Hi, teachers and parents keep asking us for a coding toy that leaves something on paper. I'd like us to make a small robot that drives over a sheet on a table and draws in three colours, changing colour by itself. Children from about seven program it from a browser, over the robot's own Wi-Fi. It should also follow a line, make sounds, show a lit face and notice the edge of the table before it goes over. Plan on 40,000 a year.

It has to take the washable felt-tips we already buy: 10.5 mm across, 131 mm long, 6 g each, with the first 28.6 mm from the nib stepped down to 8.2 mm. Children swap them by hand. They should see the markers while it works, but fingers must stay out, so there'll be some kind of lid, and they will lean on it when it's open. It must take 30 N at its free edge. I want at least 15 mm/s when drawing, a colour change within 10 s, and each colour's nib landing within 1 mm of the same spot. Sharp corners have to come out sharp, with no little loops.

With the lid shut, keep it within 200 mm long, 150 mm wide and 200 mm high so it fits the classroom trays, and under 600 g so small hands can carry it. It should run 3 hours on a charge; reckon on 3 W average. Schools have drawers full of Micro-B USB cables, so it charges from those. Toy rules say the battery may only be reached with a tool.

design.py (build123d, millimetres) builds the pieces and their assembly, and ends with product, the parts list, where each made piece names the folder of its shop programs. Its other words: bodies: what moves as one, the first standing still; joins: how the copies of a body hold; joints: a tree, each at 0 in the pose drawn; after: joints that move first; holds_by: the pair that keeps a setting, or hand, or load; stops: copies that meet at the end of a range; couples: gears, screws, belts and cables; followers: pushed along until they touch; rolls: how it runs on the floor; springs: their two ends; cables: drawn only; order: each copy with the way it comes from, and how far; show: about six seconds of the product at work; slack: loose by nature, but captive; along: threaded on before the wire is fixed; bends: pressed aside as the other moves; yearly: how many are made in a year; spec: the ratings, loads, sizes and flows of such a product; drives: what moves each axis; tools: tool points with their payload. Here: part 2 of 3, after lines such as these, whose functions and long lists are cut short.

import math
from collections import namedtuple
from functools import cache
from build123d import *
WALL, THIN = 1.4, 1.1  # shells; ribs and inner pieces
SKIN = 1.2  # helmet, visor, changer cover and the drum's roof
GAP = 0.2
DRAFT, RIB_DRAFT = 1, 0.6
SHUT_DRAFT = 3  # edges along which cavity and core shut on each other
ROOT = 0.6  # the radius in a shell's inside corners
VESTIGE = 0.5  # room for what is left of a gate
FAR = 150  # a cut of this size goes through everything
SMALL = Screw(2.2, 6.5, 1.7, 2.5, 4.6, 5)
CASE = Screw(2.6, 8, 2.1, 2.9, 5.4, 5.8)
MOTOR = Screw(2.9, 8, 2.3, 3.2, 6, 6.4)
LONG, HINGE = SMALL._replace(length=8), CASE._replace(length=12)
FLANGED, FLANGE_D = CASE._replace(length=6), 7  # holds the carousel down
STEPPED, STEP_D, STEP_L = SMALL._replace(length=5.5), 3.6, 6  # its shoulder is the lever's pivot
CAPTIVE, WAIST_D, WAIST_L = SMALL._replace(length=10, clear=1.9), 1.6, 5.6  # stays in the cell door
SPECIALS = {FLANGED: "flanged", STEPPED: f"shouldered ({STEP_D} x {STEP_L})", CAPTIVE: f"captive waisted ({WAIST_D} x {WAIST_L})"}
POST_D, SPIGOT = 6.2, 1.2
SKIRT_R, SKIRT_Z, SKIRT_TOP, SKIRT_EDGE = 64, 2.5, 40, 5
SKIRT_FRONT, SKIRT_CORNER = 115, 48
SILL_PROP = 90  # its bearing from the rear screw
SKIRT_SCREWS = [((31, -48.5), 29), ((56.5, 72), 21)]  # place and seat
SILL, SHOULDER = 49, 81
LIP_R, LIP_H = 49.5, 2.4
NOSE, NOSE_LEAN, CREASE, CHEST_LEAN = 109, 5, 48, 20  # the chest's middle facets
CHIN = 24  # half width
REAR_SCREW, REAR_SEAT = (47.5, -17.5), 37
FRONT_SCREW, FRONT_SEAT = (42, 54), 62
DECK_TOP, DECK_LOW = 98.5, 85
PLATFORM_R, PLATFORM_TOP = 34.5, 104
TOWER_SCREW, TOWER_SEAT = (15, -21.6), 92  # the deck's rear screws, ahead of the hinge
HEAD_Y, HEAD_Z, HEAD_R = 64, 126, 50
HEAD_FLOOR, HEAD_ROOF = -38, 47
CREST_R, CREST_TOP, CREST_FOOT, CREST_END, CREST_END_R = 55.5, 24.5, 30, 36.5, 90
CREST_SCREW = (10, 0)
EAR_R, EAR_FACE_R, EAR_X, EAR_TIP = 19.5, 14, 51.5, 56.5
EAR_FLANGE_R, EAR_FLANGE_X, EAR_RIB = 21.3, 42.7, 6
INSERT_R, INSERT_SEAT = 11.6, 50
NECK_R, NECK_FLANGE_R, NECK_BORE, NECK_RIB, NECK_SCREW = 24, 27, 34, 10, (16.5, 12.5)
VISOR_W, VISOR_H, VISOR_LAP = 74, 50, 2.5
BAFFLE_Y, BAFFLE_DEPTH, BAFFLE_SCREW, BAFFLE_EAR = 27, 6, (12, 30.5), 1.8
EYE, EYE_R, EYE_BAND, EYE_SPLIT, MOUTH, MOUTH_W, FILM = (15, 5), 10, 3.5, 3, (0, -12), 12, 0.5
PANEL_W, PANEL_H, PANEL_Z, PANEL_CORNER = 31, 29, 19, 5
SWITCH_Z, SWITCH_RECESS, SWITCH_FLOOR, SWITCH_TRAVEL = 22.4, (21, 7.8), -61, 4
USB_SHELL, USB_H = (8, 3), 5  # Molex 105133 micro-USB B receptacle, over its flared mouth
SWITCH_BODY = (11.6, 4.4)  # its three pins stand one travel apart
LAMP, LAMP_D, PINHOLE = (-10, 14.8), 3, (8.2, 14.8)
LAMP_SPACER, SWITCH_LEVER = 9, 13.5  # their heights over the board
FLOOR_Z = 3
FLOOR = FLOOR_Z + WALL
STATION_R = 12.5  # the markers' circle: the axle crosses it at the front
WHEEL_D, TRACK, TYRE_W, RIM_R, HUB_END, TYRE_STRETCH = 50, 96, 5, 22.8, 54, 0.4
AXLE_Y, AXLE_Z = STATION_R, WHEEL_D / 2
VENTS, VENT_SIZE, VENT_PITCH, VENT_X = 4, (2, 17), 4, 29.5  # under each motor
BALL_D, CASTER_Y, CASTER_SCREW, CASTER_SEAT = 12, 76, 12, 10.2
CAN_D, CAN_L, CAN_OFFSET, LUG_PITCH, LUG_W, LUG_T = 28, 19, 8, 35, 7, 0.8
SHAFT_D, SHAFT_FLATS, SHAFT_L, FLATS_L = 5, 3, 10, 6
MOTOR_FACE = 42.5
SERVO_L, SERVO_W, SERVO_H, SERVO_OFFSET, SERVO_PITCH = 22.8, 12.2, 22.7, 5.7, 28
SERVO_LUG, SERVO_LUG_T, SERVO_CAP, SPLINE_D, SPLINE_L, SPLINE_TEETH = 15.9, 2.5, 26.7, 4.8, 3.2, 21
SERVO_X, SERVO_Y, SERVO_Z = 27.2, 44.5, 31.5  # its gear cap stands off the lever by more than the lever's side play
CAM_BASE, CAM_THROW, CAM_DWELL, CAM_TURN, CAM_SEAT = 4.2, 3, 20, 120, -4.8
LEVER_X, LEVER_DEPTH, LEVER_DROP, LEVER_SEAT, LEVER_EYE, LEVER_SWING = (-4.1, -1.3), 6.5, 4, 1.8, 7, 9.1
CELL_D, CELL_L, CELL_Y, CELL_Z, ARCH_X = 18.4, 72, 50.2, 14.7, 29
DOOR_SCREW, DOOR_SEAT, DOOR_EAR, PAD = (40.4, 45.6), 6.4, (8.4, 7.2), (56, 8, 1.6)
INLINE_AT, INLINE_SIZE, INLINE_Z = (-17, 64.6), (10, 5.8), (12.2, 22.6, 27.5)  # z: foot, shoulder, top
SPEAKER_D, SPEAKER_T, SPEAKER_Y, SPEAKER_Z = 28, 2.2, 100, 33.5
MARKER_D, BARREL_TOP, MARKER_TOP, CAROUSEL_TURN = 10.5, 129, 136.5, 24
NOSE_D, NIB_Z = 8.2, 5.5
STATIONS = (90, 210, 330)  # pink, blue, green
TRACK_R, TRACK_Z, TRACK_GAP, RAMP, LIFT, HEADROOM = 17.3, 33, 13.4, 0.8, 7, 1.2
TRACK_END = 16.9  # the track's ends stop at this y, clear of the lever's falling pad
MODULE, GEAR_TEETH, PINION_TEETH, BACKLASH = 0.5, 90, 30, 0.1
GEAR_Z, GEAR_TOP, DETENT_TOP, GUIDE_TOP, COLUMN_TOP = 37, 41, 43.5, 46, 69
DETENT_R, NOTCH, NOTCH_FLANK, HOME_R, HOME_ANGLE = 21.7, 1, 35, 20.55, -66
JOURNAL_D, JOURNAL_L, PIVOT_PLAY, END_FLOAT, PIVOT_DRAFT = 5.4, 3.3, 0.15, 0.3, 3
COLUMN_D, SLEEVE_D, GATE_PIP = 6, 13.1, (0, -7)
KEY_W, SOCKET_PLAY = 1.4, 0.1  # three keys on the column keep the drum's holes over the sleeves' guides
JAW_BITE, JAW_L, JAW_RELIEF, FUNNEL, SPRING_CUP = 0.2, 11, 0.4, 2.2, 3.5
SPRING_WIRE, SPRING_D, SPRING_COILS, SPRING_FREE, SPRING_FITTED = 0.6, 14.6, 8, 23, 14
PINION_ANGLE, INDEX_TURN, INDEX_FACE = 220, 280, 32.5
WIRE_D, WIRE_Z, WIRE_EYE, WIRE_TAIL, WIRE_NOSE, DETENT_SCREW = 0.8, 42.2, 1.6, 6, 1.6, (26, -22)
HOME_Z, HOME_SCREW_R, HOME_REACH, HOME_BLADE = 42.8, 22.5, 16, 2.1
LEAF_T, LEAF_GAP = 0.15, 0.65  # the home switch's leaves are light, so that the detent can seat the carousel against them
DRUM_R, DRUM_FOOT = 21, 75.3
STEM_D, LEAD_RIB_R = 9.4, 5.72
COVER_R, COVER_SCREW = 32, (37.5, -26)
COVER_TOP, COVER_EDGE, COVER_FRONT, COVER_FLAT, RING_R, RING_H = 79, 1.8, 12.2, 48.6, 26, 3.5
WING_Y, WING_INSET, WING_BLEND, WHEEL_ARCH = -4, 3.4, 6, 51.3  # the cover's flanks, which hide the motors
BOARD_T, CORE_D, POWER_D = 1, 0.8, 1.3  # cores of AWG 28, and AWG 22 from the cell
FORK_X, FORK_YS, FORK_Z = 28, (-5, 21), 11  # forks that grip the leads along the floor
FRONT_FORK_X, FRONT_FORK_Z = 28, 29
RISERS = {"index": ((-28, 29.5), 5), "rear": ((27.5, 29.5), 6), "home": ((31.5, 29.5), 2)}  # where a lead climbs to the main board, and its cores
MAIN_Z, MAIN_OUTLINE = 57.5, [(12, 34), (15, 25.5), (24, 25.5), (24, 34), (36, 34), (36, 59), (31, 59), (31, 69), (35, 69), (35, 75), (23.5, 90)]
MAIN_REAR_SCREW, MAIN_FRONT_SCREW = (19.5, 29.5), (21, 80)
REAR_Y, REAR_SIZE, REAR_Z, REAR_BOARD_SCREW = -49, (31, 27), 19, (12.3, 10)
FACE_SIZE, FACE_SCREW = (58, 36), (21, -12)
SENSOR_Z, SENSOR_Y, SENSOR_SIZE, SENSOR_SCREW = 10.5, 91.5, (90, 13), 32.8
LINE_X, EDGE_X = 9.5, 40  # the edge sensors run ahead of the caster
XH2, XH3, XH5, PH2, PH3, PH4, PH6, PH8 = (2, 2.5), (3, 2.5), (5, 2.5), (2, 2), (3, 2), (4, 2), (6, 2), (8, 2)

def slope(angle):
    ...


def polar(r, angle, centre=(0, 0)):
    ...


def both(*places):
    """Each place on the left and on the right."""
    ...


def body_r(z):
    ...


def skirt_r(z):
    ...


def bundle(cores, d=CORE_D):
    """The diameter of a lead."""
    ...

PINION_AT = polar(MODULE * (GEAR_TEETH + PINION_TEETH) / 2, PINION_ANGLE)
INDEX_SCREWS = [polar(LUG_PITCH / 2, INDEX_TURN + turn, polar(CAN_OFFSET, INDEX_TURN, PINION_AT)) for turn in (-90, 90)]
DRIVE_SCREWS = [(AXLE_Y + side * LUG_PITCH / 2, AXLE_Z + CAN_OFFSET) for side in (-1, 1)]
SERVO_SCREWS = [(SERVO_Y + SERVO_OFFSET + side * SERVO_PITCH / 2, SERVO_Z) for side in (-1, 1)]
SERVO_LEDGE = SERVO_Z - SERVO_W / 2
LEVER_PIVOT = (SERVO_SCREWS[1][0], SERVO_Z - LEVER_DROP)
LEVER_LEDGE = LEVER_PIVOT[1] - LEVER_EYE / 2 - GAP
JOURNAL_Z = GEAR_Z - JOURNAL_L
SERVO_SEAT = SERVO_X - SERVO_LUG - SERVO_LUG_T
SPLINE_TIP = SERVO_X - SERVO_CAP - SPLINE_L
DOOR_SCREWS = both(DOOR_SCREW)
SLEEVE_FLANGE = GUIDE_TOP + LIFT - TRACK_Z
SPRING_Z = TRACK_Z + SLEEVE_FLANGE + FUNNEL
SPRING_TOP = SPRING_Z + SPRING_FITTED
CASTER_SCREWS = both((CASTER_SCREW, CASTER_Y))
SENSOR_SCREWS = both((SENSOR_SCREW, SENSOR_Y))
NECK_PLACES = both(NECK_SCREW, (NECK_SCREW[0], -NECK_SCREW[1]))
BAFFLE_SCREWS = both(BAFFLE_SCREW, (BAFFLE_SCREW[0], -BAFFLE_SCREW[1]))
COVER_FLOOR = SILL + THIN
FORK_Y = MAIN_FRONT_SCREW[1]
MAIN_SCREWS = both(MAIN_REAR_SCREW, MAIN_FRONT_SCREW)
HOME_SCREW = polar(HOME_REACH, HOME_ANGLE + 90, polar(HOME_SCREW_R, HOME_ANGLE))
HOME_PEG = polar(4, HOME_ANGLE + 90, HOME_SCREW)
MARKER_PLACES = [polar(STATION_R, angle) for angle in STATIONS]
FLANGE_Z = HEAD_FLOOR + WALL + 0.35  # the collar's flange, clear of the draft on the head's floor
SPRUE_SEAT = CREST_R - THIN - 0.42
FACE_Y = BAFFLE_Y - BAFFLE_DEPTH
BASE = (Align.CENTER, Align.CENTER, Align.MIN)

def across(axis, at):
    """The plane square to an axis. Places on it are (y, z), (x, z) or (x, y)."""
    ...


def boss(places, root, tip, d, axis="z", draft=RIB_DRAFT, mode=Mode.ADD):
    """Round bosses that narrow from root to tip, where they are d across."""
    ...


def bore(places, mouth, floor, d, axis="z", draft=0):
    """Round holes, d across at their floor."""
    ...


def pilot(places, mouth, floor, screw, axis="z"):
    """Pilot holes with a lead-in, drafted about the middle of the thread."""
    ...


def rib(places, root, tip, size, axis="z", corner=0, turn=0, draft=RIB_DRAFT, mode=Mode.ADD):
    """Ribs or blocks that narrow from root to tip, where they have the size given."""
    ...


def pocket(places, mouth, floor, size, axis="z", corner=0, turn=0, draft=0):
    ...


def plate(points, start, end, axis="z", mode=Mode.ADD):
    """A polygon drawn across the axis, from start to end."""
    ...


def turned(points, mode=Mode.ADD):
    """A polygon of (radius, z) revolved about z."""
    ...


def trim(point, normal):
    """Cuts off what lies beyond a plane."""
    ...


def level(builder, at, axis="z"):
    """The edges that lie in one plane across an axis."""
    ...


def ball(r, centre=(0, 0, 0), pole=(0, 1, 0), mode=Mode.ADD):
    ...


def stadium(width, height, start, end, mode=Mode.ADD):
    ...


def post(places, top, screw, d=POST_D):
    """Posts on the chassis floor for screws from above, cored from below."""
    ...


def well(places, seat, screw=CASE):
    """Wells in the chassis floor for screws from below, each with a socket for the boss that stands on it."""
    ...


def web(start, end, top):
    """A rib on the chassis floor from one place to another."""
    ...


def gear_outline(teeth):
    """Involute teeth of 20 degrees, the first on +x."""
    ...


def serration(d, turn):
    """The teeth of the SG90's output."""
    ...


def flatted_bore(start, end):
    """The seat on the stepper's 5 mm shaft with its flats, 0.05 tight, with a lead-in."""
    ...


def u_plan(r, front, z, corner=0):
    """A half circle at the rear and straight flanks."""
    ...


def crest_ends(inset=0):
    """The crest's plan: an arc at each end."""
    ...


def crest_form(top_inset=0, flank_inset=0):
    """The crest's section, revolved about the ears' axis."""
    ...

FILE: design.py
@cache
def make_stripe():
    """Two flanks on a bridge, which the crown's bosses locate."""
    with BuildPart() as stripe:
        add(crest_form(THIN + 0.05))
        add(crest_ends(WALL + 0.15), mode=Mode.INTERSECT)
        add(crest_form(2 * THIN + 0.25, THIN), mode=Mode.SUBTRACT)
        ball(HEAD_R + 0.05, pole=(1, 0, 0), mode=Mode.SUBTRACT)
        pocket([(0, side * (CREST_END - 4)) for side in (-1, 1)], CREST_R, 10, (2 * CREST_TOP - 3, 2 * CREST_END - 18), corner=3)
        bore(both(CREST_SCREW), CREST_R, HEAD_ROOF, SMALL.boss + 0.4)
        trim((0, 0, SPRUE_SEAT), (0, 0, 1))  # keeps the sprue's scar off the crown
        trim((0, 0, 10), (0, 0, -1))
    return stripe.part


@cache
def make_ear():
    """About its own axis; z is the distance from the head's centre."""
    seat = EAR_TIP - 1
    with BuildPart() as ear:
        turned([(0, EAR_FLANGE_X), (EAR_FLANGE_R, EAR_FLANGE_X), (EAR_FLANGE_R, EAR_FLANGE_X + THIN), (EAR_R + 0.1, EAR_FLANGE_X + THIN),
                (EAR_R - 0.1, EAR_X + 1), (EAR_FACE_R, EAR_TIP), (0, EAR_TIP)])
        fillet(ear.edges().filter_by(GeomType.CIRCLE).filter_by_position(Axis.Z, EAR_X, EAR_TIP), 2.5)
        turned([(0, EAR_FLANGE_X), (EAR_R - THIN + 0.1, EAR_FLANGE_X), (EAR_R - THIN - 0.1, EAR_X + 0.2), (EAR_FACE_R, seat - THIN + 0.7),
                (EAR_FACE_R - 1, seat - THIN), (0, seat - THIN)], Mode.SUBTRACT)
        bore([(0, 0)], EAR_TIP, seat, 2 * (INSERT_R + VESTIGE))
        boss([(0, 0)], seat - THIN, INSERT_SEAT - THIN, SMALL.boss + 2.6)
        fillet(level(ear, seat - THIN) + level(ear, EAR_X + 0.2), ROOT)
        fillet(level(ear, EAR_FLANGE_X + THIN).sort_by(SortBy.RADIUS)[0], ROOT / 2)
        bore([(0, 0)], seat, INSERT_SEAT, SMALL.boss + GAP, draft=DRAFT)
        bore([(0, 0)], INSERT_SEAT, INSERT_SEAT - THIN, SMALL.clear)
    return ear.part


@cache
def make_ear_insert():
    with BuildPart() as insert:
        boss([(0, 0)], EAR_TIP - 1, EAR_TIP + 0.5, 2 * INSERT_R)
        fillet(insert.edges().group_by(Axis.Z)[-1], 0.6)
        boss([(0, 0)], EAR_TIP - 1, INSERT_SEAT, SMALL.boss)
        pilot([(0, 0)], INSERT_SEAT, INSERT_SEAT + 5.9, SMALL)
    return insert.part


@cache
def make_collar():
    """In the head's frame."""
    foot = DECK_LOW - HEAD_Z
    with BuildPart() as collar:
        boss([(0, 0)], FLANGE_Z, foot, 2 * NECK_R - GAP, draft=DRAFT)
        boss([(0, 0)], FLANGE_Z, FLANGE_Z + WALL, 2 * NECK_FLANGE_R, draft=0)
        rib([(0, NECK_FLANGE_R - 2.5)], FLANGE_Z, FLANGE_Z + WALL, (2 * NECK_RIB - 1.6, 9), corner=1, draft=0)  # key between two ribs
        bore([(0, 0)], FLANGE_Z + WALL, foot + WALL, 2 * (NECK_R - WALL) - GAP, draft=DRAFT)
        fillet(level(collar, foot + WALL), ROOT)
        fillet(level(collar, FLANGE_Z).filter_by(GeomType.CIRCLE).sort_by(SortBy.RADIUS)[0], ROOT / 2)
        bore([(0, 0)], foot + WALL, foot, NECK_BORE)
        boss(NECK_PLACES, foot, SHOULDER - HEAD_Z, CASE.boss)
        boss(NECK_PLACES, foot + WALL, foot + 3, CASE.boss)
        pilot(NECK_PLACES, SHOULDER - HEAD_Z, foot + 3, CASE)
    return collar.part


@cache
def make_visor():
    flange_r = HEAD_R - SKIN - 0.1
    with BuildPart() as visor:
        ball(flange_r)
        stadium(VISOR_W + 2 * VISOR_LAP, VISOR_H + 2 * VISOR_LAP, 0, HEAD_R, Mode.INTERSECT)
        with BuildPart():
            ball(HEAD_R - GAP)
            stadium(VISOR_W, VISOR_H, 0, HEAD_R, Mode.INTERSECT)
        ball(flange_r - THIN, mode=Mode.SUBTRACT)
        with BuildPart(mode=Mode.SUBTRACT):
            ball(HEAD_R - GAP - SKIN)
            stadium(VISOR_W - 2 * THIN, VISOR_H - 2 * THIN, 0, HEAD_R, Mode.INTERSECT)
    return visor.part


@cache
def make_baffle():
    """Light cells for two split eye rings and a mouth; its rim bears on the visor's flange all round."""
    front, rim = BAFFLE_Y + THIN, (VISOR_W + 0.4, VISOR_H + 0.4)
    with BuildPart() as baffle:
        rib([(0, 0)], BAFFLE_Y, BAFFLE_Y + 14, rim, "y", VISOR_H / 2, draft=DRAFT)
        pocket([(0, 0)], BAFFLE_Y + 14, front, (rim[0] - 2.3, rim[1] - 2.3), "y", VISOR_H / 2 - 1.15, draft=DRAFT)
        fillet(level(baffle, front, "y"), ROOT)
        ball(HEAD_R - SKIN - THIN - 0.15, mode=Mode.INTERSECT)
        with BuildSketch(across("y", BAFFLE_Y + BAFFLE_EAR)):
            with Locations(*[(x, z - math.copysign(1.7, z)) for x, z in BAFFLE_SCREWS]):
                RectangleRounded(8, 8, 1.5)
        extrude(amount=BAFFLE_EAR)
        boss(both(EYE), BAFFLE_Y, FACE_Y, 2 * EYE_R + 3.2, "y", DRAFT)
        rib([MOUTH], BAFFLE_Y, FACE_Y, (MOUTH_W + 4, 7), "y", 2)
        back = baffle.faces().filter_by(Axis.Y).filter_by_position(Axis.Y, BAFFLE_Y - 0.01, BAFFLE_Y + 0.01).sort_by(SortBy.AREA)[-1]
        fillet(back.inner_wires().edges(), ROOT)
        bore(both(EYE), FACE_Y, BAFFLE_Y, 2 * EYE_R + 0.8, "y", DRAFT)
        rib(both(EYE), BAFFLE_Y, FACE_Y, (2 * EYE_R + 1.6, 1), "y")
        pocket([MOUTH], FACE_Y, BAFFLE_Y, (MOUTH_W + 2, 5), "y", 1, draft=RIB_DRAFT)
        with BuildSketch(across("y", front)):
            with Locations(*both(EYE)):
                Circle(EYE_R)
                Circle(EYE_R - EYE_BAND, mode=Mode.SUBTRACT)
                Rectangle(2 * EYE_R + 1, EYE_SPLIT, mode=Mode.SUBTRACT)
            with Locations(MOUTH):
                SlotOverall(MOUTH_W, 3)
        extrude(amount=THIN, taper=-DRAFT, mode=Mode.SUBTRACT)
        boss(both(FACE_SCREW), BAFFLE_Y, FACE_Y, SMALL.boss, "y")
        pilot(both(FACE_SCREW), FACE_Y, BAFFLE_Y, SMALL, "y")
        bore(BAFFLE_SCREWS, BAFFLE_Y + BAFFLE_EAR, BAFFLE_Y, SMALL.clear, "y")
    return baffle.part


@cache
def make_eye_diffuser():
    """Opal film behind one arc of an eye.."""
    with BuildPart() as film:
        with BuildSketch():
            Circle(EYE_R + 0.25)
            with Locations((0, EYE_SPLIT / 4)):
                Rectangle(FAR, FAR, align=(Align.CENTER, Align.MIN), mode=Mode.INTERSECT)
        extrude(amount=FILM)
        fillet(film.edges().filter_by(Axis.Z), 0.5)
    return film.part


@cache
def make_mouth_diffuser():
    with BuildPart() as film:
        rib([(0, 0)], 0, FILM, (MOUTH_W + 1.6, 4.6), corner=1, draft=0)
    return film.part


# Chassis and running gear

def pillar(places, size, top, seat, ledge, solid=6.5):
    """Hollow pillars with an upright seat at |x| = seat, down to a ledge, for a screw along x."""
    rib(places, FLOOR, top, size, corner=0.8)
    pocket(places, FLOOR_Z, top - solid, (size[0] - 2 * THIN, size[1] - 2 * THIN), corner=0.4, draft=RIB_DRAFT)
    pocket([(math.copysign(seat + 1, x), y) for x, y in places], top, ledge, (2, size[1] + 2))


def fork(places, z, cores, top):
    """Upright forks across leads that run along y at the height z."""
    slot = bundle(cores) + 0.1
    rib(places, FLOOR, top, (slot + 4, THIN))
    pocket(places, top, z - slot / 2, (slot, 3), draft=RIB_DRAFT)
    pocket(places, top, top - 0.7, (slot + 0.1, 3), draft=45)


def vault(x, length, wall=0):
    """The room for the cell, or an arch round it. Its crown lies on the cell."""
    r, centre, place = CELL_D / 2 + GAP + wall, CELL_Z - GAP, [(x, CELL_Y)]
    with BuildPart() as form:
        rib(place, centre, centre + r + 1, (length - 2 * (r + 1) * slope(SHUT_DRAFT), 2 * r + 1), draft=SHUT_DRAFT)
        boss([(CELL_Y, centre)], x - length, x + length, 2 * r, "x", draft=0, mode=Mode.INTERSECT)
        rib(place, FLOOR if wall else FLOOR_Z, centre, (length, 2 * r), draft=SHUT_DRAFT)
    return form.part


@cache
def cell_room():
    """The cell's bay, and a niche whose jambs keep the plug off the cell."""
    (x, y), (w, d) = INLINE_AT, INLINE_SIZE
    with BuildPart() as room:
        add(vault(0, CELL_L + 0.4))
        rib([(x, y)], FLOOR_Z, INLINE_Z[1] + 0.1, (w + 0.3, d + 0.3))
        rib([(x, y - d)], FLOOR_Z, INLINE_Z[1] + 0.1, (w - 2.4, d + 1), draft=SHUT_DRAFT)
    return room.part

@cache
def make_chassis():
    inset = WALL + GAP
    with BuildPart() as chassis:
        extrude(u_plan(SKIRT_R - inset, SKIRT_FRONT - inset, FLOOR_Z, SKIRT_CORNER - inset), WALL, dir=(0, 0, 1))
        pocket([(0, NOSE + 7.5)], FLOOR, FLOOR_Z, (2 * (CHIN + inset + 0.3), 20), corner=3)
        pocket(both((TRACK / 2 + 16, AXLE_Y)), FLOOR, FLOOR_Z, (40, 32), corner=2)
        for x, y in (*both((VENT_X, AXLE_Y - 4)), polar(CAN_OFFSET, INDEX_TURN, PINION_AT)):
            pocket([(x + (k - (VENTS - 1) / 2) * VENT_PITCH, y) for k in range(VENTS)], FLOOR, FLOOR_Z, VENT_SIZE, corner=0.9)
        # the track that carries the sleeves, with its gap at the drawing station, and the carousel's pivot
        with BuildPart():
            boss([(0, 0)], FLOOR, TRACK_Z, 2 * (TRACK_R + THIN))
            bore([(0, 0)], TRACK_Z, FLOOR, 2 * TRACK_R - 0.6, draft=RIB_DRAFT)
            pocket([(0, TRACK_R)], TRACK_Z, FLOOR + 4, (TRACK_GAP - 0.5, 10), draft=RIB_DRAFT)
            pocket([(0, TRACK_R)], TRACK_Z, TRACK_Z - RAMP - GAP, (TRACK_GAP - 2 * GAP, 10), draft=45)
            pocket([(0, TRACK_END + 2)], TRACK_Z, FLOOR + 4, (2 * TRACK_R, 4), draft=RIB_DRAFT)
        top, under = GEAR_Z - END_FLOAT / 2, JOURNAL_Z + END_FLOAT / 2
        boss([(0, 0)], FLOOR, top, FLANGE_D + 0.6 + 2 * THIN, draft=PIVOT_DRAFT)
        bore([(0, 0)], FLOOR_Z, under, FLANGE_D + 0.8, draft=PIVOT_DRAFT)
        bore([(0, 0)], top, under, JOURNAL_D + PIVOT_PLAY)
        bore([(0, 0)], top, top - 0.4, JOURNAL_D + PIVOT_PLAY, draft=45)
        bore([(0, AXLE_Y)], FLOOR, FLOOR_Z, 7)
        # motor pillars, braced against each other
        seat = MOTOR_FACE - LUG_T
        rib([(0, DRIVE_SCREWS[1][0])], FLOOR, FLOOR + 4, (2 * seat - 4, THIN))
        rib(both(((seat + TRACK_R) / 2 - 1, DRIVE_SCREWS[0][0])), FLOOR, FLOOR + 4, (seat - TRACK_R - 2, THIN))
        rib(both((seat - 3.5, AXLE_Y)), FLOOR, FLOOR + 8, (THIN, LUG_PITCH - 4))
        # the can lies between the pillars, and its lugs on their ledges
        axis_z = DRIVE_SCREWS[0][1]
        pillar(both(*[(MOTOR_FACE - 4.8, y) for y, _ in DRIVE_SCREWS]), (9.6, LUG_PITCH - CAN_D - 0.3), axis_z + 3, seat, axis_z - LUG_W / 2)
        for side in (-1, 1):
            pilot(DRIVE_SCREWS, side * seat, side * (MOTOR_FACE - MOTOR.length - 0.5), MOTOR, "x")
        # the servo's lugs rest on their ledges; the front pillar carries the lever's pivot too
        for (y, _), way, solid in zip(SERVO_SCREWS, (-1, 1), (6.5, 9.2)):
            pillar([(SERVO_SEAT - 3.6, y + way * 0.1)], (7.2, 4.8), SERVO_Z + 2.6, SERVO_SEAT, SERVO_LEDGE, solid)
        pocket([(LEVER_SEAT - 1, LEVER_PIVOT[0])], SERVO_Z + 2.6, LEVER_LEDGE, (2, 7))
        pilot([LEVER_PIVOT], LEVER_SEAT, LEVER_SEAT + STEPPED.length + 0.5, STEPPED, "x")
        pilot(SERVO_SCREWS, SERVO_SEAT, SERVO_SEAT + SERVO_LUG_T - LONG.length - 0.5, LONG, "x")
        # three lips round each lug of the index motor set the gears' centres
        for place, out in zip(INDEX_SCREWS, (INDEX_TURN - 90, INDEX_TURN + 90)):
            for turn in (out - 90, out, out + 90):
                rib([polar(LUG_W / 2, turn, place)], FLOOR, INDEX_FACE, (2.6, THIN), turn=turn)
        web(polar(4, INDEX_TURN + 180, INDEX_SCREWS[1]), polar(6.6, INDEX_TURN + 180, INDEX_SCREWS[1]), INDEX_FACE - 1)
        bore(INDEX_SCREWS, INDEX_FACE, INDEX_FACE - LUG_T, LUG_W + 0.1, draft=10)
        post(INDEX_SCREWS, INDEX_FACE - LUG_T, MOTOR, MOTOR.boss)
        # posts for main board, detent spring and home switch
        for side, cores in zip(SIDES, (2, 8)):  # forks for the leads of speaker and floor board
            fork([(side * FRONT_FORK_X, FORK_Y)], FRONT_FORK_Z, cores, FRONT_FORK_Z + 3)
            web((side * MAIN_FRONT_SCREW[0], FORK_Y), (side * (FRONT_FORK_X - 2), FORK_Y), FRONT_FORK_Z - 3)
        post(MAIN_SCREWS, MAIN_Z, SMALL, POST_D - 2 * GAP)
        x, y = DETENT_SCREW
        y += WIRE_EYE - WIRE_D / 2 - 0.7
        rib([(x - 4.1, y)], FLOOR, WIRE_Z - WIRE_D / 2, (4.2, 1.8))
        rib([(x - 4.9, y)], WIRE_Z - WIRE_D / 2, WIRE_Z + 1.2, (2, 1.36))
        web(HOME_SCREW, DETENT_SCREW, WIRE_Z - 2)
        web(HOME_SCREW, polar(TRACK_R + 0.7, math.degrees(math.atan2(HOME_SCREW[1], HOME_SCREW[0])) - 10), TRACK_Z - 2)
        post([DETENT_SCREW], WIRE_Z - WIRE_D / 2, SMALL)
        rib([HOME_PEG], FLOOR, HOME_Z, (3.4, 1.6), turn=HOME_ANGLE + 90)
        boss([HOME_PEG], HOME_Z, HOME_Z + 2, 1.4, draft=0)
        post([HOME_SCREW], HOME_Z, SMALL)
        for side, use, stack in zip(SIDES, ("index", "rear"), (0, 2.5)):  # the home switch's lead lies on the rear one
            fork([(side * FORK_X, y) for y in FORK_YS], FORK_Z, RISERS[use][1], FORK_Z + stack + 3)
        # props under the body's rear sill; wells for the screws of skirt and body; ribs behind the rear panel
        for place, side in zip(both(polar(5.2, SILL_PROP, SKIRT_SCREWS[0][0])), SIDES):
            rib([place], FLOOR, SKIRT_TOP - WALL, (2.6, 1.6), turn=side * SILL_PROP)
        for place, seat in SKIRT_SCREWS:
            well(both(place), seat)
        well(both(REAR_SCREW), REAR_SEAT)
        well(both(FRONT_SCREW), FRONT_SEAT)
        x = PANEL_W / 2 + 1.2
        y = -math.sqrt((skirt_r(PANEL_Z) - WALL - THIN - 0.3) ** 2 - (x + 0.5) ** 2)
        rib(both((x, y + 4.2)), FLOOR, PANEL_Z, (1, 8.4))
        plate([(y - 0.5, PANEL_Z - 4), (y + 2, PANEL_Z + 1), (y - 0.5, PANEL_Z + 1)], -x - 1, x + 1, "x", Mode.SUBTRACT)
        # the cell goes in from below, under two arches and between the seats of its door
        add([vault(side * ARCH_X, 4.6, THIN) for side in (-1, 1)])
        rib(DOOR_SCREWS, FLOOR, DOOR_SEAT + WALL, (DOOR_EAR[0] + 3, DOOR_EAR[1] + 3), corner=3.2)
        boss(DOOR_SCREWS, DOOR_SEAT + WALL, DOOR_SEAT + CAPTIVE.length + GAP, SMALL.boss + 0.2)
        (x, y), (w, d) = INLINE_AT, INLINE_SIZE
        rib([(x, y)], FLOOR, INLINE_Z[1] + 0.1 + THIN, (w + 0.3 + 2 * THIN, d + 0.3 + 2 * THIN))
        pocket([(x, y - 1.7)], INLINE_Z[2], INLINE_Z[1], (w - 1.2, d + 2.2))
        rib(both((CELL_L / 2 + 1, DOOR_SCREW[1])), DOOR_SEAT + WALL, DOOR_SEAT + SMALL.length, (3, WALL))
        add(cell_room(), mode=Mode.SUBTRACT)
        pocket([(0, CELL_Y - CELL_D / 2)], FLOOR, FLOOR_Z, (10, 4.4), corner=1)  # a nick for a fingernail, which also clears the door's gate
        pocket(both((DOOR_SCREW[0] - 1, DOOR_SCREW[1])), FLOOR_Z, DOOR_SEAT, (DOOR_EAR[0] + 2 + 2 * GAP, DOOR_EAR[1] + 2 * GAP), corner=2.2, draft=DRAFT)
        bore(DOOR_SCREWS, DOOR_SEAT, DOOR_SEAT + WAIST_L - WALL, SMALL.clear, draft=RIB_DRAFT)
        pilot(DOOR_SCREWS, DOOR_SEAT + WAIST_L - WALL, DOOR_SEAT + CAPTIVE.length - 0.9, CAPTIVE)
        # floor board: bosses, sensor openings and the colour sensor's shroud
        boss(SENSOR_SCREWS, FLOOR, SENSOR_Z, SMALL.boss)
        pilot(SENSOR_SCREWS, SENSOR_Z, FLOOR, SMALL)
        rib([(0, SENSOR_Y)], FLOOR, SENSOR_Z, (10.2, 12), corner=1.5)
        pocket([(0, SENSOR_Y)], SENSOR_Z, FLOOR_Z, (8, 9.8), corner=0.5, draft=RIB_DRAFT)
        pocket(both((LINE_X, SENSOR_Y), (EDGE_X, SENSOR_Y)), FLOOR, FLOOR_Z, (7.6, 7.6), corner=0.5)
        # caster
        bore([(0, CASTER_Y)], FLOOR, FLOOR_Z, BALL_D - 1.1, draft=24)
        boss(CASTER_SCREWS, FLOOR, CASTER_SEAT, SMALL.boss)
        pilot(CASTER_SCREWS, CASTER_SEAT, FLOOR, SMALL)
        # rails for the speaker
        y, grip = SPEAKER_Y + SPEAKER_T / 2, 1.6
        rest = SPEAKER_Z - math.sqrt((SPEAKER_D / 2) ** 2 - (SPEAKER_D / 2 - grip) ** 2)
        rib(both((SPEAKER_D / 2 - 0.1, y)), FLOOR, SPEAKER_Z + 2, (2.8, SPEAKER_T + 2.4))
        pocket([(0, y)], SPEAKER_Z + 2, rest, (SPEAKER_D + GAP, SPEAKER_T + GAP), draft=RIB_DRAFT)
    return chassis.part


@cache
def make_wheel():
    """About its axis, z outward from the middle of the tyre.."""
    half, foot, hub = TYRE_W / 2 - GAP, MOTOR_FACE + SHAFT_L - FLATS_L - TRACK / 2, HUB_END - TRACK / 2
    with BuildPart() as wheel:
        turned([(0, foot), (4.2, foot), (4.3, -0.7), (RIM_R - THIN, -0.7), (RIM_R - THIN, -half), (RIM_R, -half), (RIM_R, -0.6), (RIM_R + 1, -0.6),
                (RIM_R + 1, 0.6), (RIM_R, 0.6), (RIM_R, half), (RIM_R - THIN, half), (RIM_R - THIN, 0.7), (4.3, 0.7), (4.2, hub), (0, hub)])
        bore([polar(13, 72 * k) for k in range(5)], half, -half, 13.3)
        flatted_bore(foot, hub)
    return wheel.part


@cache
def make_tyre():
    """Stretched over the rim's rib.."""
    half, seat = TYRE_W / 2, RIM_R - TYRE_STRETCH
    with BuildPart() as tyre:
        turned([(seat, -half), (WHEEL_D / 2, -half), (WHEEL_D / 2, half), (seat, half), (seat, 0.6), (seat + 1, 0.6), (seat + 1, -0.6), (seat, -0.6)])
        fillet(tyre.edges().filter_by(GeomType.CIRCLE).group_by(SortBy.RADIUS)[-1], 1.5)
    return tyre.part


@cache
def make_caster_cup():
    """z = 0 is the paper.."""
    inner, centre = BALL_D / 2 + GAP, BALL_D / 2 - GAP
    with BuildPart() as cup:
        ball(inner + WALL, (0, 0, centre), pole=(0, 0, 1))
        trim((0, 0, CASTER_SEAT), (0, 0, -1))
        boss([(0, 0)], CASTER_SEAT, FLOOR + GAP, 2 * (inner + THIN))
        with BuildSketch(across("z", CASTER_SEAT)):
            SlotCenterToCenter(2 * CASTER_SCREW, 6)
            Circle(inner + WALL)
        extrude(amount=WALL)
        ball(inner, (0, 0, centre), pole=(0, 0, 1), mode=Mode.SUBTRACT)
        bore([(0, 0)], FLOOR, centre + 0.4, 2 * inner - 0.02, draft=2)
        bore(both((CASTER_SCREW, 0)), CASTER_SEAT + WALL, CASTER_SEAT, SMALL.clear)
    return cup.part


@cache
def make_cell_door():
    """Flush with the floor."""
    y = DOOR_SCREW[1] - CELL_Y
    ears = both((DOOR_SCREW[0], y))
    with BuildPart() as door:
        rib([(0, 0)], FLOOR_Z, FLOOR, (CELL_L + 1.1, CELL_D + 1.1), corner=0.5, draft=SHUT_DRAFT)
        rib([(0, side * (CELL_D / 2 - 0.8)) for side in (-1, 1)], FLOOR, FLOOR + 2.5, (CELL_L - 2, THIN))
        # a tab closes the plug's niche, and two props keep the plug up
        (plug_x, plug_y), (w, d) = INLINE_AT, INLINE_SIZE
        rib([(plug_x, plug_y - CELL_Y)], FLOOR_Z, FLOOR, (w + 0.3, d + 0.3), corner=0.5)
        rib([(plug_x, plug_y - CELL_Y - d / 2)], FLOOR_Z, FLOOR, (w - 0.9, d))
        rib([(plug_x + side * (w / 2 - 0.7), plug_y - CELL_Y) for side in (-1, 1)], FLOOR, INLINE_Z[0] - 0.1, (1, d - 1.5))
        rib(both((CELL_L / 2 - 0.5, y)), FLOOR_Z, FLOOR + 0.8, (8, DOOR_EAR[1] - GAP))
        rib(ears, FLOOR_Z, DOOR_SEAT, DOOR_EAR, corner=2)
        bore(ears, FLOOR_Z, DOOR_SEAT - WALL, SMALL.well, draft=DRAFT)
        bore(ears, DOOR_SEAT - WALL, DOOR_SEAT, CAPTIVE.clear)
    return door.part


@cache
def make_cell_pad():
    with BuildPart() as pad:
        with BuildSketch():
            RectangleRounded(*PAD[:2], 1)
        extrude(amount=PAD[2])
    return pad.part


# Marker changer

@cache
def make_carousel():
    guide_d = SLEEVE_D + 0.5
    with BuildPart() as carousel:
        extrude(gear_outline(GEAR_TEETH).moved(Pos(Z=GEAR_Z)), GEAR_TOP - GEAR_Z, dir=(0, 0, 1))
        # the detent ring with a notch for each station, and the cam for the home switch
        boss([(0, 0)], GEAR_TOP, DETENT_TOP, 2 * DETENT_R - 0.04, draft=DRAFT)
        for angle in STATIONS:
            root = polar(DETENT_R - NOTCH, angle + 180)
            plate([root, *[polar(3, angle + 180 + side * (90 - NOTCH_FLANK), root) for side in (-1, 1)]], GEAR_TOP, DETENT_TOP, mode=Mode.SUBTRACT)
        boss([(0, 0)], DETENT_TOP, GUIDE_TOP, 2 * HOME_R, draft=DRAFT)
        boss([polar(DETENT_R - 0.1 - 8, HOME_ANGLE)], DETENT_TOP, GUIDE_TOP, 16, draft=DRAFT)
        with BuildPart(mode=Mode.SUBTRACT) as pockets:
            boss([(0, 0)], GUIDE_TOP, GEAR_Z + WALL, 2 * (HOME_R - 1.25))
            boss(MARKER_PLACES, GEAR_Z, GUIDE_TOP, guide_d + 2 * THIN + GAP, mode=Mode.SUBTRACT)
            corners = [edge for edge in pockets.edges() if sum(edge in face.edges() for face in pockets.faces().filter_by(GeomType.CONE)) == 2]
            fillet(corners, 0.9)
            fillet(level(pockets, GEAR_Z + WALL), ROOT)
        bore(MARKER_PLACES, GUIDE_TOP, GEAR_Z, guide_d, draft=RIB_DRAFT)
        # the keyed column for the drum and the journal below, each cored from its end by its screw's pilot
        boss([(0, 0)], GEAR_Z + WALL, COLUMN_TOP, COLUMN_D)
        for angle in STATIONS:
            rib([polar(STEM_D / 4, angle + 180)], GEAR_Z + WALL, COLUMN_TOP, (STEM_D / 2, KEY_W), turn=angle)
        boss([(0, 0)], GEAR_Z, JOURNAL_Z, JOURNAL_D, draft=0)
        chamfer(carousel.edges().group_by(Axis.Z)[0], 0.4)
        boss([GATE_PIP], GEAR_Z, JOURNAL_Z, 1.8, draft=SHUT_DRAFT)  # takes the gate, off every running face
        middle = (JOURNAL_Z + COLUMN_TOP) / 2
        pilot([(0, 0)], COLUMN_TOP, middle + WALL / 2, CASE)
        pilot([(0, 0)], JOURNAL_Z, middle - WALL / 2, FLANGED)
    return carousel.part


@cache
def make_drum():
    """Guides the markers at the top, runs in the cover, and keeps the sleeves in."""
    foot, stem_end, roof = DRUM_FOOT, SPRING_Z + SPRING_CUP + HEADROOM, PLATFORM_TOP - SKIN
    top_r, seat_r = DRUM_R - (PLATFORM_TOP - foot) * slope(RIB_DRAFT), SPRING_D / 2 + 0.15
    with BuildPart() as drum:
        turned([(DRUM_R - THIN, foot), (DRUM_R + WALL, foot), (DRUM_R + WALL, foot + THIN), (DRUM_R, foot + THIN), (top_r, PLATFORM_TOP),
                (0, PLATFORM_TOP), (0, roof), (top_r - THIN, roof)])
        boss([(0, 0)], roof, stem_end, STEM_D)
        fillet(level(drum, roof) + level(drum, foot + THIN).sort_by(SortBy.RADIUS)[:1], ROOT)
        # four ribs lead each marker to its sleeve's funnel, and their sloped toes gather its spring
        meet = STATION_R * math.sin(math.radians(60)) / math.sin(math.radians(75))
        with BuildPart():
            for place, angle in zip(MARKER_PLACES, STATIONS):
                for turn, end in ((-45, seat_r + 2), (45, seat_r + 2), (-135, meet), (135, meet)):
                    rib([polar((LEAD_RIB_R + end) / 2, angle + turn, place)], roof, SPRING_TOP, (end - LEAD_RIB_R, 0.95), turn=angle + turn, draft=0.5)
                    with BuildPart():
                        rib([polar(seat_r + 0.95, angle + turn, place)], SPRING_TOP, SPRING_TOP - 3, (1.9, 0.9), turn=angle + turn, draft=0.3)
                        trim((*polar(seat_r, angle + turn, place), SPRING_TOP - 0.8), (*polar(-2.2, angle + turn), -1))
                boss([polar(meet, angle + 135, place)], roof, SPRING_TOP, 1.3, draft=0.5)
            boss([(0, 0)], stem_end, PLATFORM_TOP, 2 * top_r - THIN / 2, mode=Mode.INTERSECT)
        roots = drum.edges().filter_by(GeomType.BSPLINE).filter_by(lambda edge: edge.length > 20 and math.hypot(edge.center().X, edge.center().Y) > DRUM_R - 2 * THIN)
        fillet(roots, 0.4)
        bore([(0, 0)], PLATFORM_TOP, COLUMN_TOP + WALL, STEM_D + GAP - 2 * THIN, draft=RIB_DRAFT)
        bore(MARKER_PLACES, PLATFORM_TOP, roof, MARKER_D + 0.3)
        chamfer(drum.edges().filter_by(GeomType.CIRCLE).group_by(Axis.Z)[-1], 0.5)
        with BuildPart(mode=Mode.SUBTRACT):  # the slotted socket, which finds the column and its keys before the springs are loaded
            for depth, draft in ((COLUMN_TOP - stem_end, RIB_DRAFT), (0.7, 45)):
                boss([(0, 0)], stem_end, stem_end + depth, COLUMN_D + SOCKET_PLAY, draft=draft)
                for angle in STATIONS:
                    rib([polar(STEM_D / 2 - 1, angle + 180)], stem_end, stem_end + depth, (3, KEY_W + SOCKET_PLAY), turn=angle, draft=draft)
        bore([(0, 0)], COLUMN_TOP + WALL, COLUMN_TOP, CASE.clear)
    return drum.part


@cache
def sleeve_room():
    """The sleeve's bore: a shoulder, the jaws' grip, room for the barrel, a funnel out to the spring, and the spring's cup."""
    nose, grip, free, seat = NOSE_D / 2 + GAP, MARKER_D / 2 - JAW_BITE, MARKER_D / 2 + 0.25, SLEEVE_FLANGE + FUNNEL
    cup = SPRING_D / 2 + 0.15
    with BuildPart() as room:
        turned([(0, 0), (nose - THIN * slope(SHUT_DRAFT), 0), (nose, THIN), (grip, THIN), (grip + 0.04, THIN + 2), (free - 0.1, THIN + 6), (free + 0.1, JAW_L),
                (free + 0.25, SLEEVE_FLANGE + 0.4), (SPRING_D / 2 - SPRING_WIRE, seat), (cup, seat), (cup + 0.05, seat + SPRING_CUP - 0.7), (cup + 0.4, seat + SPRING_CUP), (0, seat + SPRING_CUP)])
    return room.part


@cache
def make_sleeve():
    """Six jaws grip a marker with 2 N."""
    r, top, rim = SLEEVE_D / 2, SLEEVE_FLANGE + FUNNEL + SPRING_CUP, SPRING_D / 2 + 1.15
    jaw = r - JAW_RELIEF
    with BuildPart() as sleeve:
        turned([(0, 0), (jaw - GAP, 0), (jaw, GAP), (jaw + 0.05, THIN + 3), (r + JAW_L * slope(RIB_DRAFT), JAW_L), (r + SLEEVE_FLANGE * slope(RIB_DRAFT), SLEEVE_FLANGE),
                (rim, SLEEVE_FLANGE), (rim + 0.1, top), (0, top)])
        add(sleeve_room(), mode=Mode.SUBTRACT)
        for turn in (0, 60, 120):
            pocket([(0, 0)], 0, JAW_L, (SLEEVE_D + 2, 0.9), turn=turn, draft=RIB_DRAFT)
    return sleeve.part


@cache
def make_pen_spring():
    """Round the marker, from sleeve to drum.."""
    with BuildPart() as spring:
        with BuildSketch():
            Circle(SPRING_D / 2)
            Circle(SPRING_D / 2 - SPRING_WIRE, mode=Mode.SUBTRACT)
        extrude(amount=SPRING_FITTED)
    return spring.part


@cache
def make_pinion():
    """Its hub reaches up under the cover, which keeps it on the shaft.."""
    face, top = GEAR_TOP - GEAR_Z + 0.5, SILL - 0.5 - (INDEX_FACE + SHAFT_L - FLATS_L)
    with BuildPart() as pinion:
        extrude(gear_outline(PINION_TEETH), face, dir=(0, 0, 1))
        bore([(0, 0)], face, WALL, 11, draft=DRAFT)
        boss([(0, 0)], WALL, top, 7.6)
        bore([(0, 0)], top, FLATS_L, SHAFT_D + GAP, draft=DRAFT)
        flatted_bore(0, FLATS_L)
    return pinion.part


@cache
def make_lift_cam():
    """About the servo's axis, with its dwell up.."""
    face = SPLINE_TIP + SPLINE_L - GAP
    with BuildPart() as cam:
        with BuildSketch(across("x", CAM_SEAT)):
            with BuildLine():
                arc = CenterArc((0, 0), CAM_THROW, 90 - CAM_DWELL, 2 * CAM_DWELL)
                Polyline(arc @ 1, (0, 0), arc @ 0)
            make_face()
            offset(amount=CAM_BASE)
        extrude(amount=face - CAM_SEAT)
        bore([(0, CAM_BASE)], CAM_SEAT, SPLINE_TIP, 2.8, "x", DRAFT)  # cores out the lobe
        plate(serration(SPLINE_D + 0.04, 90), SPLINE_TIP, face, "x", Mode.SUBTRACT)
        bore([(0, 0)], face, face - 0.5, SPLINE_D - 0.5, "x", draft=45)
        bore([(0, 0)], SPLINE_TIP, CAM_SEAT, SMALL.clear, "x")
    return cam.part


@cache
def make_lever():
    """The origin is on the servo's axis. It arches over the cam, and its pad fills the gap in the track.."""
    half, tip, top = TRACK_GAP / 2 - 0.4, TRACK_R - SERVO_Y, TRACK_Z - SERVO_Z
    (left, right), heel, eye = LEVER_X, CAM_BASE + CAM_THROW, (LEVER_PIVOT[0] - SERVO_Y, -LEVER_DROP)
    with BuildPart() as lever:
        with BuildSketch(across("x", left)) as side:
            Polygon((tip, top), (tip, top - 2.6), (tip + 9.5, top - 5.5), (-4.5, heel), (7.5, heel), polar(3, 200, eye), polar(3, 20, eye), (11.5, heel + LEVER_DEPTH - 1),
                    (-7.5, heel + LEVER_DEPTH), (tip + 7, top), align=None)
            fillet(side.vertices().filter_by_position(Axis.X, tip + 6, eye[0] - 4), 3)
        extrude(amount=right - left)
        boss([eye], left, LEVER_SEAT - 0.15, LEVER_EYE, "x")
        for root, end in ((left, -half), (right, half)):
            rib([(tip + 2.4, top - 1.3)], root, end, (4.5, 2.2), "x")
            rib([(tip + 2.1, top - 0.5)], root, end, (4, 1), "x", draft=0)
        for way in (-1, 1):  # ramps, so that a sleeve rides over the joint whichever side stands higher
            ramp = [(way * (half - RAMP - 0.1), top + 0.1), (way * (half + 0.1), top + 0.1), (way * (half + 0.1), top - RAMP - 0.1)]
            plate(ramp, tip - 1, tip + 5.2, "y", Mode.SUBTRACT)
        bore([eye], left, LEVER_SEAT, STEP_D + PIVOT_PLAY, "x")
        bore([eye], left, left + 0.3, STEP_D + PIVOT_PLAY, "x", draft=45)
    return lever.part


def detent_path():
    """The spring wire as (feed, then bend to the left in degrees, radius), from its tail. It runs along the ring's tangent to a nose with the notches' flanks.."""
    rise = (-DETENT_R - WIRE_D / 2) - (DETENT_SCREW[1] - WIRE_EYE)
    turn = math.radians(NOTCH_FLANK)
    flank = (rise - 2 * WIRE_NOSE * (1 - math.cos(turn))) / math.sin(turn)
    run = DETENT_SCREW[0] - 2 * WIRE_NOSE * math.sin(turn) - flank * math.cos(turn)
    return [(WIRE_TAIL, -180, WIRE_EYE), (run, -NOTCH_FLANK, WIRE_NOSE), (flank, 2 * NOTCH_FLANK, WIRE_NOSE), (2, 0, 0)]


@cache
def make_detent_spring():
    """The origin is its screw."""
    with BuildPart() as spring:
        with BuildLine() as path:
            at, heading = Vector(-WIRE_TAIL, WIRE_EYE), Vector(1, 0)
            for feed, bend, radius in detent_path():
                at = Line(at, at + heading * feed) @ 1
                if bend:
                    arc = JernArc(at, heading, radius, bend)
                    at, heading = arc @ 1, arc % 1
        with BuildSketch(Plane((-WIRE_TAIL, WIRE_EYE, 0), z_dir=(1, 0, 0))):
            Circle(WIRE_D / 2)
        sweep(path=path.wire())
    return spring.part


@cache
def cover_form(inset=0):
    """The drum, blended into a wing on each side."""
    top = COVER_TOP - inset * WALL / SKIN
    with BuildPart() as form:
        plate([(side * (body_r(z) - WING_INSET - inset), z) for side, z in ((-1, SILL), (1, SILL), (1, top), (-1, top))], -COVER_R, 2 * COVER_R, "y")
        trim((0, WING_Y + inset, SILL), (0, -1, slope(DRAFT)))
        fillet(form.edges().filter_by_position(Axis.Z, SILL + 1, top - 1).filter_by_position(Axis.Y, -FAR, 0), WING_BLEND - inset)
        with Locations(Location((0, 0, SILL), 90)):
            Cone(COVER_R - inset, COVER_R - inset - (top - SILL) * slope(DRAFT), top - SILL, align=BASE)
        fillet(form.edges().filter_by_position(Axis.Z, SILL + 1, top - 1).filter_by_position(Axis.X, -COVER_R, COVER_R), WING_BLEND + inset)
        fillet(level(form, top).filter_by_position(Axis.Y, -FAR, COVER_R + 2), COVER_EDGE - inset)
    return form.part


@cache
def wheel_arch():
    with BuildPart() as room:
        plate([(0, 0), (0, SILL), (0.3, WHEEL_ARCH), (FAR, WHEEL_ARCH), (FAR, 0)], -FAR, FAR, "x")
    return room.part


@cache
def make_cover():
    """The flat floor and the drum behind the window, open to the front. Its bore is the carousel's upper bearing, and its towers hold the deck's rear down."""
    roof, bearing = COVER_TOP - WALL, 2 * DRUM_R + 0.25
    with BuildPart() as cover:
        add(cover_form())
        rib([(0, 0)], SILL, COVER_FLOOR, (FAR, FAR), draft=0)
        fillet(cover.faces().filter_by(Axis.Z).sort_by(Axis.Z)[1].inner_wires()[0].edges().filter_by_position(Axis.Y, -FAR, COVER_R + 2), ROOT)
        extrude(u_plan(LIP_R - GAP, FAR, SILL), COVER_TOP, dir=(0, 0, 1), mode=Mode.INTERSECT)
        trim((0, -COVER_FLAT, SILL), (0, -1, slope(DRAFT)))  # keeps the gate's vestige off the body's lip
        add([cover_form(SKIN), wheel_arch()], mode=Mode.SUBTRACT)
        trim((0, COVER_FRONT, SILL), (0, 1, slope(SHUT_DRAFT)))
        with BuildPart() as ring:  # the front of the bearing
            boss([(0, 0)], COVER_TOP - RING_H, COVER_TOP, 2 * RING_R, draft=SHUT_DRAFT)
            bore([(0, 0)], COVER_TOP - RING_H, roof, 2 * (RING_R - THIN), draft=SHUT_DRAFT)
            fillet(level(ring, roof), ROOT)
            trim((0, COVER_FRONT, SILL), (0, -1, -slope(SHUT_DRAFT)))
        # towers with sockets for the deck's rear bosses
        boss(both(TOWER_SCREW), roof, TOWER_SEAT + SPIGOT, CASE.well + 2 * THIN)
        bore(both(TOWER_SCREW), roof, TOWER_SEAT - WALL, CASE.well, draft=RIB_DRAFT)
        bore(both(TOWER_SCREW), TOWER_SEAT + SPIGOT, TOWER_SEAT, CASE.boss + GAP, draft=8)
        bore(both(TOWER_SCREW), TOWER_SEAT, TOWER_SEAT - WALL, CASE.clear)
        bore([(0, 0)], COVER_TOP, roof, bearing)
        bore([(0, 0)], roof, roof + 0.5, bearing, draft=45)
        # spigots locate it in the body's lugs
        boss(both(COVER_SCREW), SILL, SILL - SPIGOT, CASE.boss, draft=10)
        bore(both(COVER_SCREW), COVER_FLOOR, SILL - SPIGOT, CASE.clear)
    return cover.part


# Boards, bare: the parts stand on +z.

def board_outline(name):
    """Corners and screw holes. The floor board lies parts down, the rear board faces back, the face board forward."""
    def box(size, y=0):
        return [(sx * size[0] / 2, y + sy * size[1] / 2) for sx, sy in ((1, -1), (1, 1), (-1, 1), (-1, -1))]

    return {"main": (MAIN_OUTLINE + [(-x, y) for x, y in MAIN_OUTLINE[::-1]], MAIN_SCREWS),
            "rear": (box(REAR_SIZE, REAR_Z), both(REAR_BOARD_SCREW)),
            "face": (box(FACE_SIZE), both(FACE_SCREW)),
            "floor": (box(SENSOR_SIZE), both((SENSOR_SCREW, 0)))}[name]


def bare_board(name):
    corners, holes = board_outline(name)
    with BuildPart() as board:
        plate(corners, 0, BOARD_T)
        fillet(board.edges().filter_by(Axis.Z), 1)
        bore(holes, BOARD_T, 0, SMALL.clear)
    return board.part


def make_main_board():
    return bare_board("main")


def make_rear_board():
    return bare_board("rear")


def make_face_board():
    return bare_board("face")


def make_floor_board():
    return bare_board("floor")


# Bought parts

def make_screw(screw):
    """A pan head with a cross recess. The origin is the face that is drawn down: the head's, or the shoulder's."""
    d, length = screw.d, screw.length
    thread = [(0, -length), (0.1 * d, -length), (d / 2, 0.8 * d - length)] if screw not in SPECIALS else [(0, -length), (0.35 * d, -length), (d / 2, 0.5 - length)]
    neck, z = {FLANGED: ([(d / 2, 0), (FLANGE_D / 2, 0), (FLANGE_D / 2, 0.6)], 0.6),
               STEPPED: ([(d / 2, 0), (STEP_D / 2, 0), (STEP_D / 2, STEP_L), (STEP_D / 2 + 1.2, STEP_L), (STEP_D / 2 + 1.2, STEP_L + 0.6)], STEP_L + 0.6),
               CAPTIVE: ([(d / 2, -WAIST_L), (WAIST_D / 2, -WAIST_L), (WAIST_D / 2, 0)], 0)}.get(screw, ([(d / 2, 0)], 0))
    with BuildPart() as part:
        turned([*thread, *neck, (0.95 * d, z), (0.95 * d, z + 0.48 * d), (0.64 * d, z + 0.83 * d), (0, z + 0.83 * d)])
        for turn in (0, 90):
            pocket([(0, 0)], z + 0.83 * d, z + 0.35 * d, (0.8 * d, 0.16 * d), turn=turn, draft=3)
    return part.part

def make_stepper():
    """28BYJ-48: the origin is on the shaft, in the front face; the can lies toward +x."""
    with BuildPart() as can:
        boss([(CAN_OFFSET, 0)], -CAN_L, 0, CAN_D, draft=0)
        rib([(CAN_OFFSET + 13, 0)], -CAN_L + 2, -0.5, (8, 14.6), corner=0.6, draft=0)
        with BuildSketch(), Locations((CAN_OFFSET, 0)):
            SlotCenterToCenter(LUG_PITCH, LUG_W, rotation=90)
        extrude(amount=-LUG_T)
        bore([(CAN_OFFSET, side * LUG_PITCH / 2) for side in (-1, 1)], 0, -LUG_T, 4.2)
        boss([(0, 0)], 0, 1.5, 9, draft=0)
        bore([(0, 0)], 1.5, -5, SHAFT_D + 0.06)
    return can.part


def make_stepper_shaft():
    with BuildPart() as shaft:
        boss([(0, 0)], -5, SHAFT_L, SHAFT_D, draft=0)
        pocket([(0, side * (SHAFT_FLATS / 2 + 1)) for side in (-1, 1)], SHAFT_L, SHAFT_L - FLATS_L, (SHAFT_D + 1, 2))
    return shaft.part


def make_servo():
    """SG90: the origin is on the output's axis, in the bottom face; the case lies toward +y."""
    with BuildPart() as case:
        rib([(0, SERVO_OFFSET)], 0, SERVO_H, (SERVO_W, SERVO_L), corner=0.6, draft=0)
        rib([(0, SERVO_OFFSET)], SERVO_LUG, SERVO_LUG + SERVO_LUG_T, (SERVO_W, SERVO_PITCH + 4.4), corner=0.6, draft=0)
        boss([(0, 0)], SERVO_H, SERVO_CAP, 11.2, draft=0)
        boss([(0, 6)], SERVO_H, SERVO_CAP, 5.6, draft=0)
        bore([(0, SERVO_OFFSET + side * SERVO_PITCH / 2) for side in (-1, 1)], SERVO_H, 0, 2.3)
        bore([(0, 0)], SERVO_CAP, SERVO_CAP - 6, SPLINE_D + 0.06)
    return case.part


def make_servo_output():
    with BuildPart() as spline:
        boss([(0, 0)], SERVO_CAP - 6, SERVO_CAP, SPLINE_D, draft=0)
        plate(serration(SPLINE_D, 0), SERVO_CAP, SERVO_CAP + SPLINE_L)
        bore([(0, 0)], SERVO_CAP + SPLINE_L, SERVO_CAP - 3.5, SMALL.pilot)
    return spline.part


def make_ball():
    with BuildPart() as part:
        Sphere(BALL_D / 2)
    return part.part


def make_cell():
    with BuildPart() as cell:
        boss([(0, 0)], -CELL_L / 2, CELL_L / 2, CELL_D, "x", draft=0)
        fillet(cell.edges().filter_by(GeomType.CIRCLE), 0.8)
    return cell.part


def make_inline_plug():
    """The cell's plug in the socket of the lead to the main board; z = 0 is the paper."""
    (w, d), (foot, shoulder, top) = INLINE_SIZE, INLINE_Z
    with BuildPart() as plug:
        rib([(0, 0)], foot, shoulder, (w, d), draft=0)
        rib([(0, 0)], shoulder, top, (w - 1.6, d - 1.6), draft=0)
        pocket([(0, -d / 2)], foot, foot + 5, (XH3[1], 1))
    return plug.part


def make_speaker():
    r = SPEAKER_D / 2
    with BuildPart() as speaker:
        turned([(0, -2.6), (7, -2.6), (7, -1), (r - 3, 0), (r, 0), (r, SPEAKER_T), (r - 2, SPEAKER_T), (5, 0.8), (0, 1.5)])
    return speaker.part


def make_marker_barrel():
    """z = 0 is the paper, with the marker raised."""
    shoulder = TRACK_Z + THIN
    with BuildPart() as barrel:
        turned([(1.5, NIB_Z + 5), (2.2, NIB_Z + 5), (NOSE_D / 2, NIB_Z + 15), (NOSE_D / 2, shoulder), (MARKER_D / 2, shoulder), (MARKER_D / 2, BARREL_TOP),
                (4.2, BARREL_TOP), (4.2, shoulder + 1), (1.5, shoulder + 1)])
    return barrel.part


def make_marker_core():
    """Nib, ink reservoir and stepped end plug."""
    r = MARKER_D / 2
    with BuildPart() as core:
        turned([(0, NIB_Z), (0.4, NIB_Z), (1.5, NIB_Z + 3), (1.5, TRACK_Z + 3), (3.8, TRACK_Z + 3), (3.8, BARREL_TOP - 6), (4.2, BARREL_TOP - 6), (4.2, BARREL_TOP),
                (r, BARREL_TOP), (r, BARREL_TOP + 0.6), (r - 0.6, BARREL_TOP + 0.6), (r - 0.6, BARREL_TOP + 4), (r - 1.4, BARREL_TOP + 4), (r - 1.4, MARKER_TOP),
                (2.6, MARKER_TOP), (2.6, MARKER_TOP - 1), (0, MARKER_TOP - 1)])
        fillet([edge for edge in core.edges().filter_by(GeomType.CIRCLE) if (round(edge.radius, 2), round(edge.center().Z, 2)) in ((round(r - 1.4, 2), MARKER_TOP), (round(r - 0.6, 2), BARREL_TOP + 4))], 0.5)
    return core.part


def make_home_switch():
    """A leaf switch. The origin is its screw; the blades point along -x, and +y faces the carousel."""
    with BuildPart() as switch:
        rib([(0, 0)], 0, WALL, (12, 5.4), corner=0.5, draft=0)
        rib([(-4.2, 0)], 0, 5.8, (3.6, 5.4), corner=0.5, draft=0)
        rib([(-11.5, HOME_BLADE - LEAF_GAP - 1.5 * LEAF_T)], 3.7, 5.3, (13, LEAF_T), draft=0)  # the outer leaf, above the cam
        bore([(0, 0)], WALL, 0, 2.3)
        bore([(4, 0)], WALL, 0, 1.5)
        add(make_home_blade(), mode=Mode.SUBTRACT)
    return switch.part


def make_home_blade():
    """The inner leaf rides on the carousel's cam, whose lobe presses it onto the outer one and both on by 0.55."""
    with BuildPart() as blade:
        plate([(-2.8, HOME_BLADE), (-HOME_REACH - 2, HOME_BLADE), (-HOME_REACH - 2, HOME_BLADE - LEAF_T), (-2.8, HOME_BLADE - LEAF_T)], 0.9, 5.3)
    return blade.part


def make_slide_switch():
    with BuildPart() as switch:
        rib([(0, 0)], 0, 5, SWITCH_BODY, draft=0)
        pocket([(0, 0)], 5, 2, (2 + SWITCH_TRAVEL, 2.1))
    return switch.part


def make_switch_lever():
    with BuildPart() as lever:
        rib([(0, 0)], 2, SWITCH_LEVER, (2, 2), draft=0)
    return lever.part


def make_usb_socket():
    with BuildPart() as socket:
        rib([(0, 0)], 0, USB_H - 0.6, (USB_SHELL[0] - 0.5, USB_SHELL[1] - 0.5), corner=0.7, draft=0)
        rib([(0, 0)], USB_H - 0.6, USB_H, USB_SHELL, corner=0.7, draft=0)
        pocket([(0, 0)], USB_H, 1, (6.9, 1.85), corner=0.4)
        rib([(0, 0.35)], 1, USB_H - 1, (5, 0.6), draft=0)
    return socket.part


def make_lamp():
    with BuildPart() as lamp:
        turned([(0, 0), (1.6, 0), (1.6, LAMP_SPACER), (LAMP_D / 2, LAMP_SPACER), (LAMP_D / 2, REAR_Y + SKIRT_R - 0.5), (0, REAR_Y + SKIRT_R - 0.5)])
        fillet(lamp.edges().group_by(Axis.Z)[-1], 1.4)
    return lamp.part


def plug_height(kind):
    return 9.8 if kind[1] > 2 else 8


def make_plug(kind):
    """A keyed JST plug in its socket."""
    ways, pitch = kind
    length, width = (ways + 1) * pitch - 0.1, 2.25 * pitch
    with BuildPart() as plug:
        rib([(0, 0)], 0, plug_height(kind) - 2, (length, width), draft=0)
        rib([(0, 0)], plug_height(kind) - 2, plug_height(kind), (length - 1.2, width - 1.4), draft=0)
        pocket([(0, width / 2)], plug_height(kind) - 2, 2, (pitch, 1))
    return plug.part


# Where things stand

def facing(origin, z_dir, x_dir=(0, 0, 1)):
    return Plane(origin, x_dir=x_dir, z_dir=z_dir).location


def seated(places, axis, seat, head, frame=Location()):
    """Screws along an axis, their heads on the side given by the sign of head."""
    way = [head * (axis == name) for name in "xyz"]
    return [frame * Plane(across(axis, seat).from_local_coords(place), z_dir=way).location for place in places]


SIDES = (-1, 1)  # left, right
HEAD = Location((0, HEAD_Y, HEAD_Z))
TURN = Rotation(0, 0, CAROUSEL_TURN)
DRIVES = [facing((side * MOTOR_FACE, AXLE_Y, AXLE_Z), (side, 0, 0)) for side in SIDES]
WHEELS = [facing((side * TRACK / 2, AXLE_Y, AXLE_Z), (side, 0, 0)) for side in SIDES]
EARS = [HEAD * facing((0, 0, 0), (side, 0, 0)) for side in SIDES]
INDEX = Location((*PINION_AT, INDEX_FACE), INDEX_TURN)
INDEX_SHAFT = Location((*PINION_AT, INDEX_FACE), PINION_ANGLE - 180 - 180 / PINION_TEETH)
SERVO = facing((SERVO_X, SERVO_Y, SERVO_Z), (-1, 0, 0))
MARKERS = [TURN * Location(place) for place in MARKER_PLACES]
HOME = Location((*HOME_SCREW, HOME_Z), HOME_ANGLE + 90)
REAR = across("y", REAR_Y).location
SLIDER = REAR * Location((-SWITCH_TRAVEL / 2, SWITCH_Z))
FACE = HEAD * facing((0, FACE_Y - BOARD_T, 0), (0, 1, 0), (-1, 0, 0))
FILMS = HEAD * across("y", BAFFLE_Y).location
SENSORS = facing((0, SENSOR_Y, SENSOR_Z + BOARD_T), (0, 0, -1), (1, 0, 0))
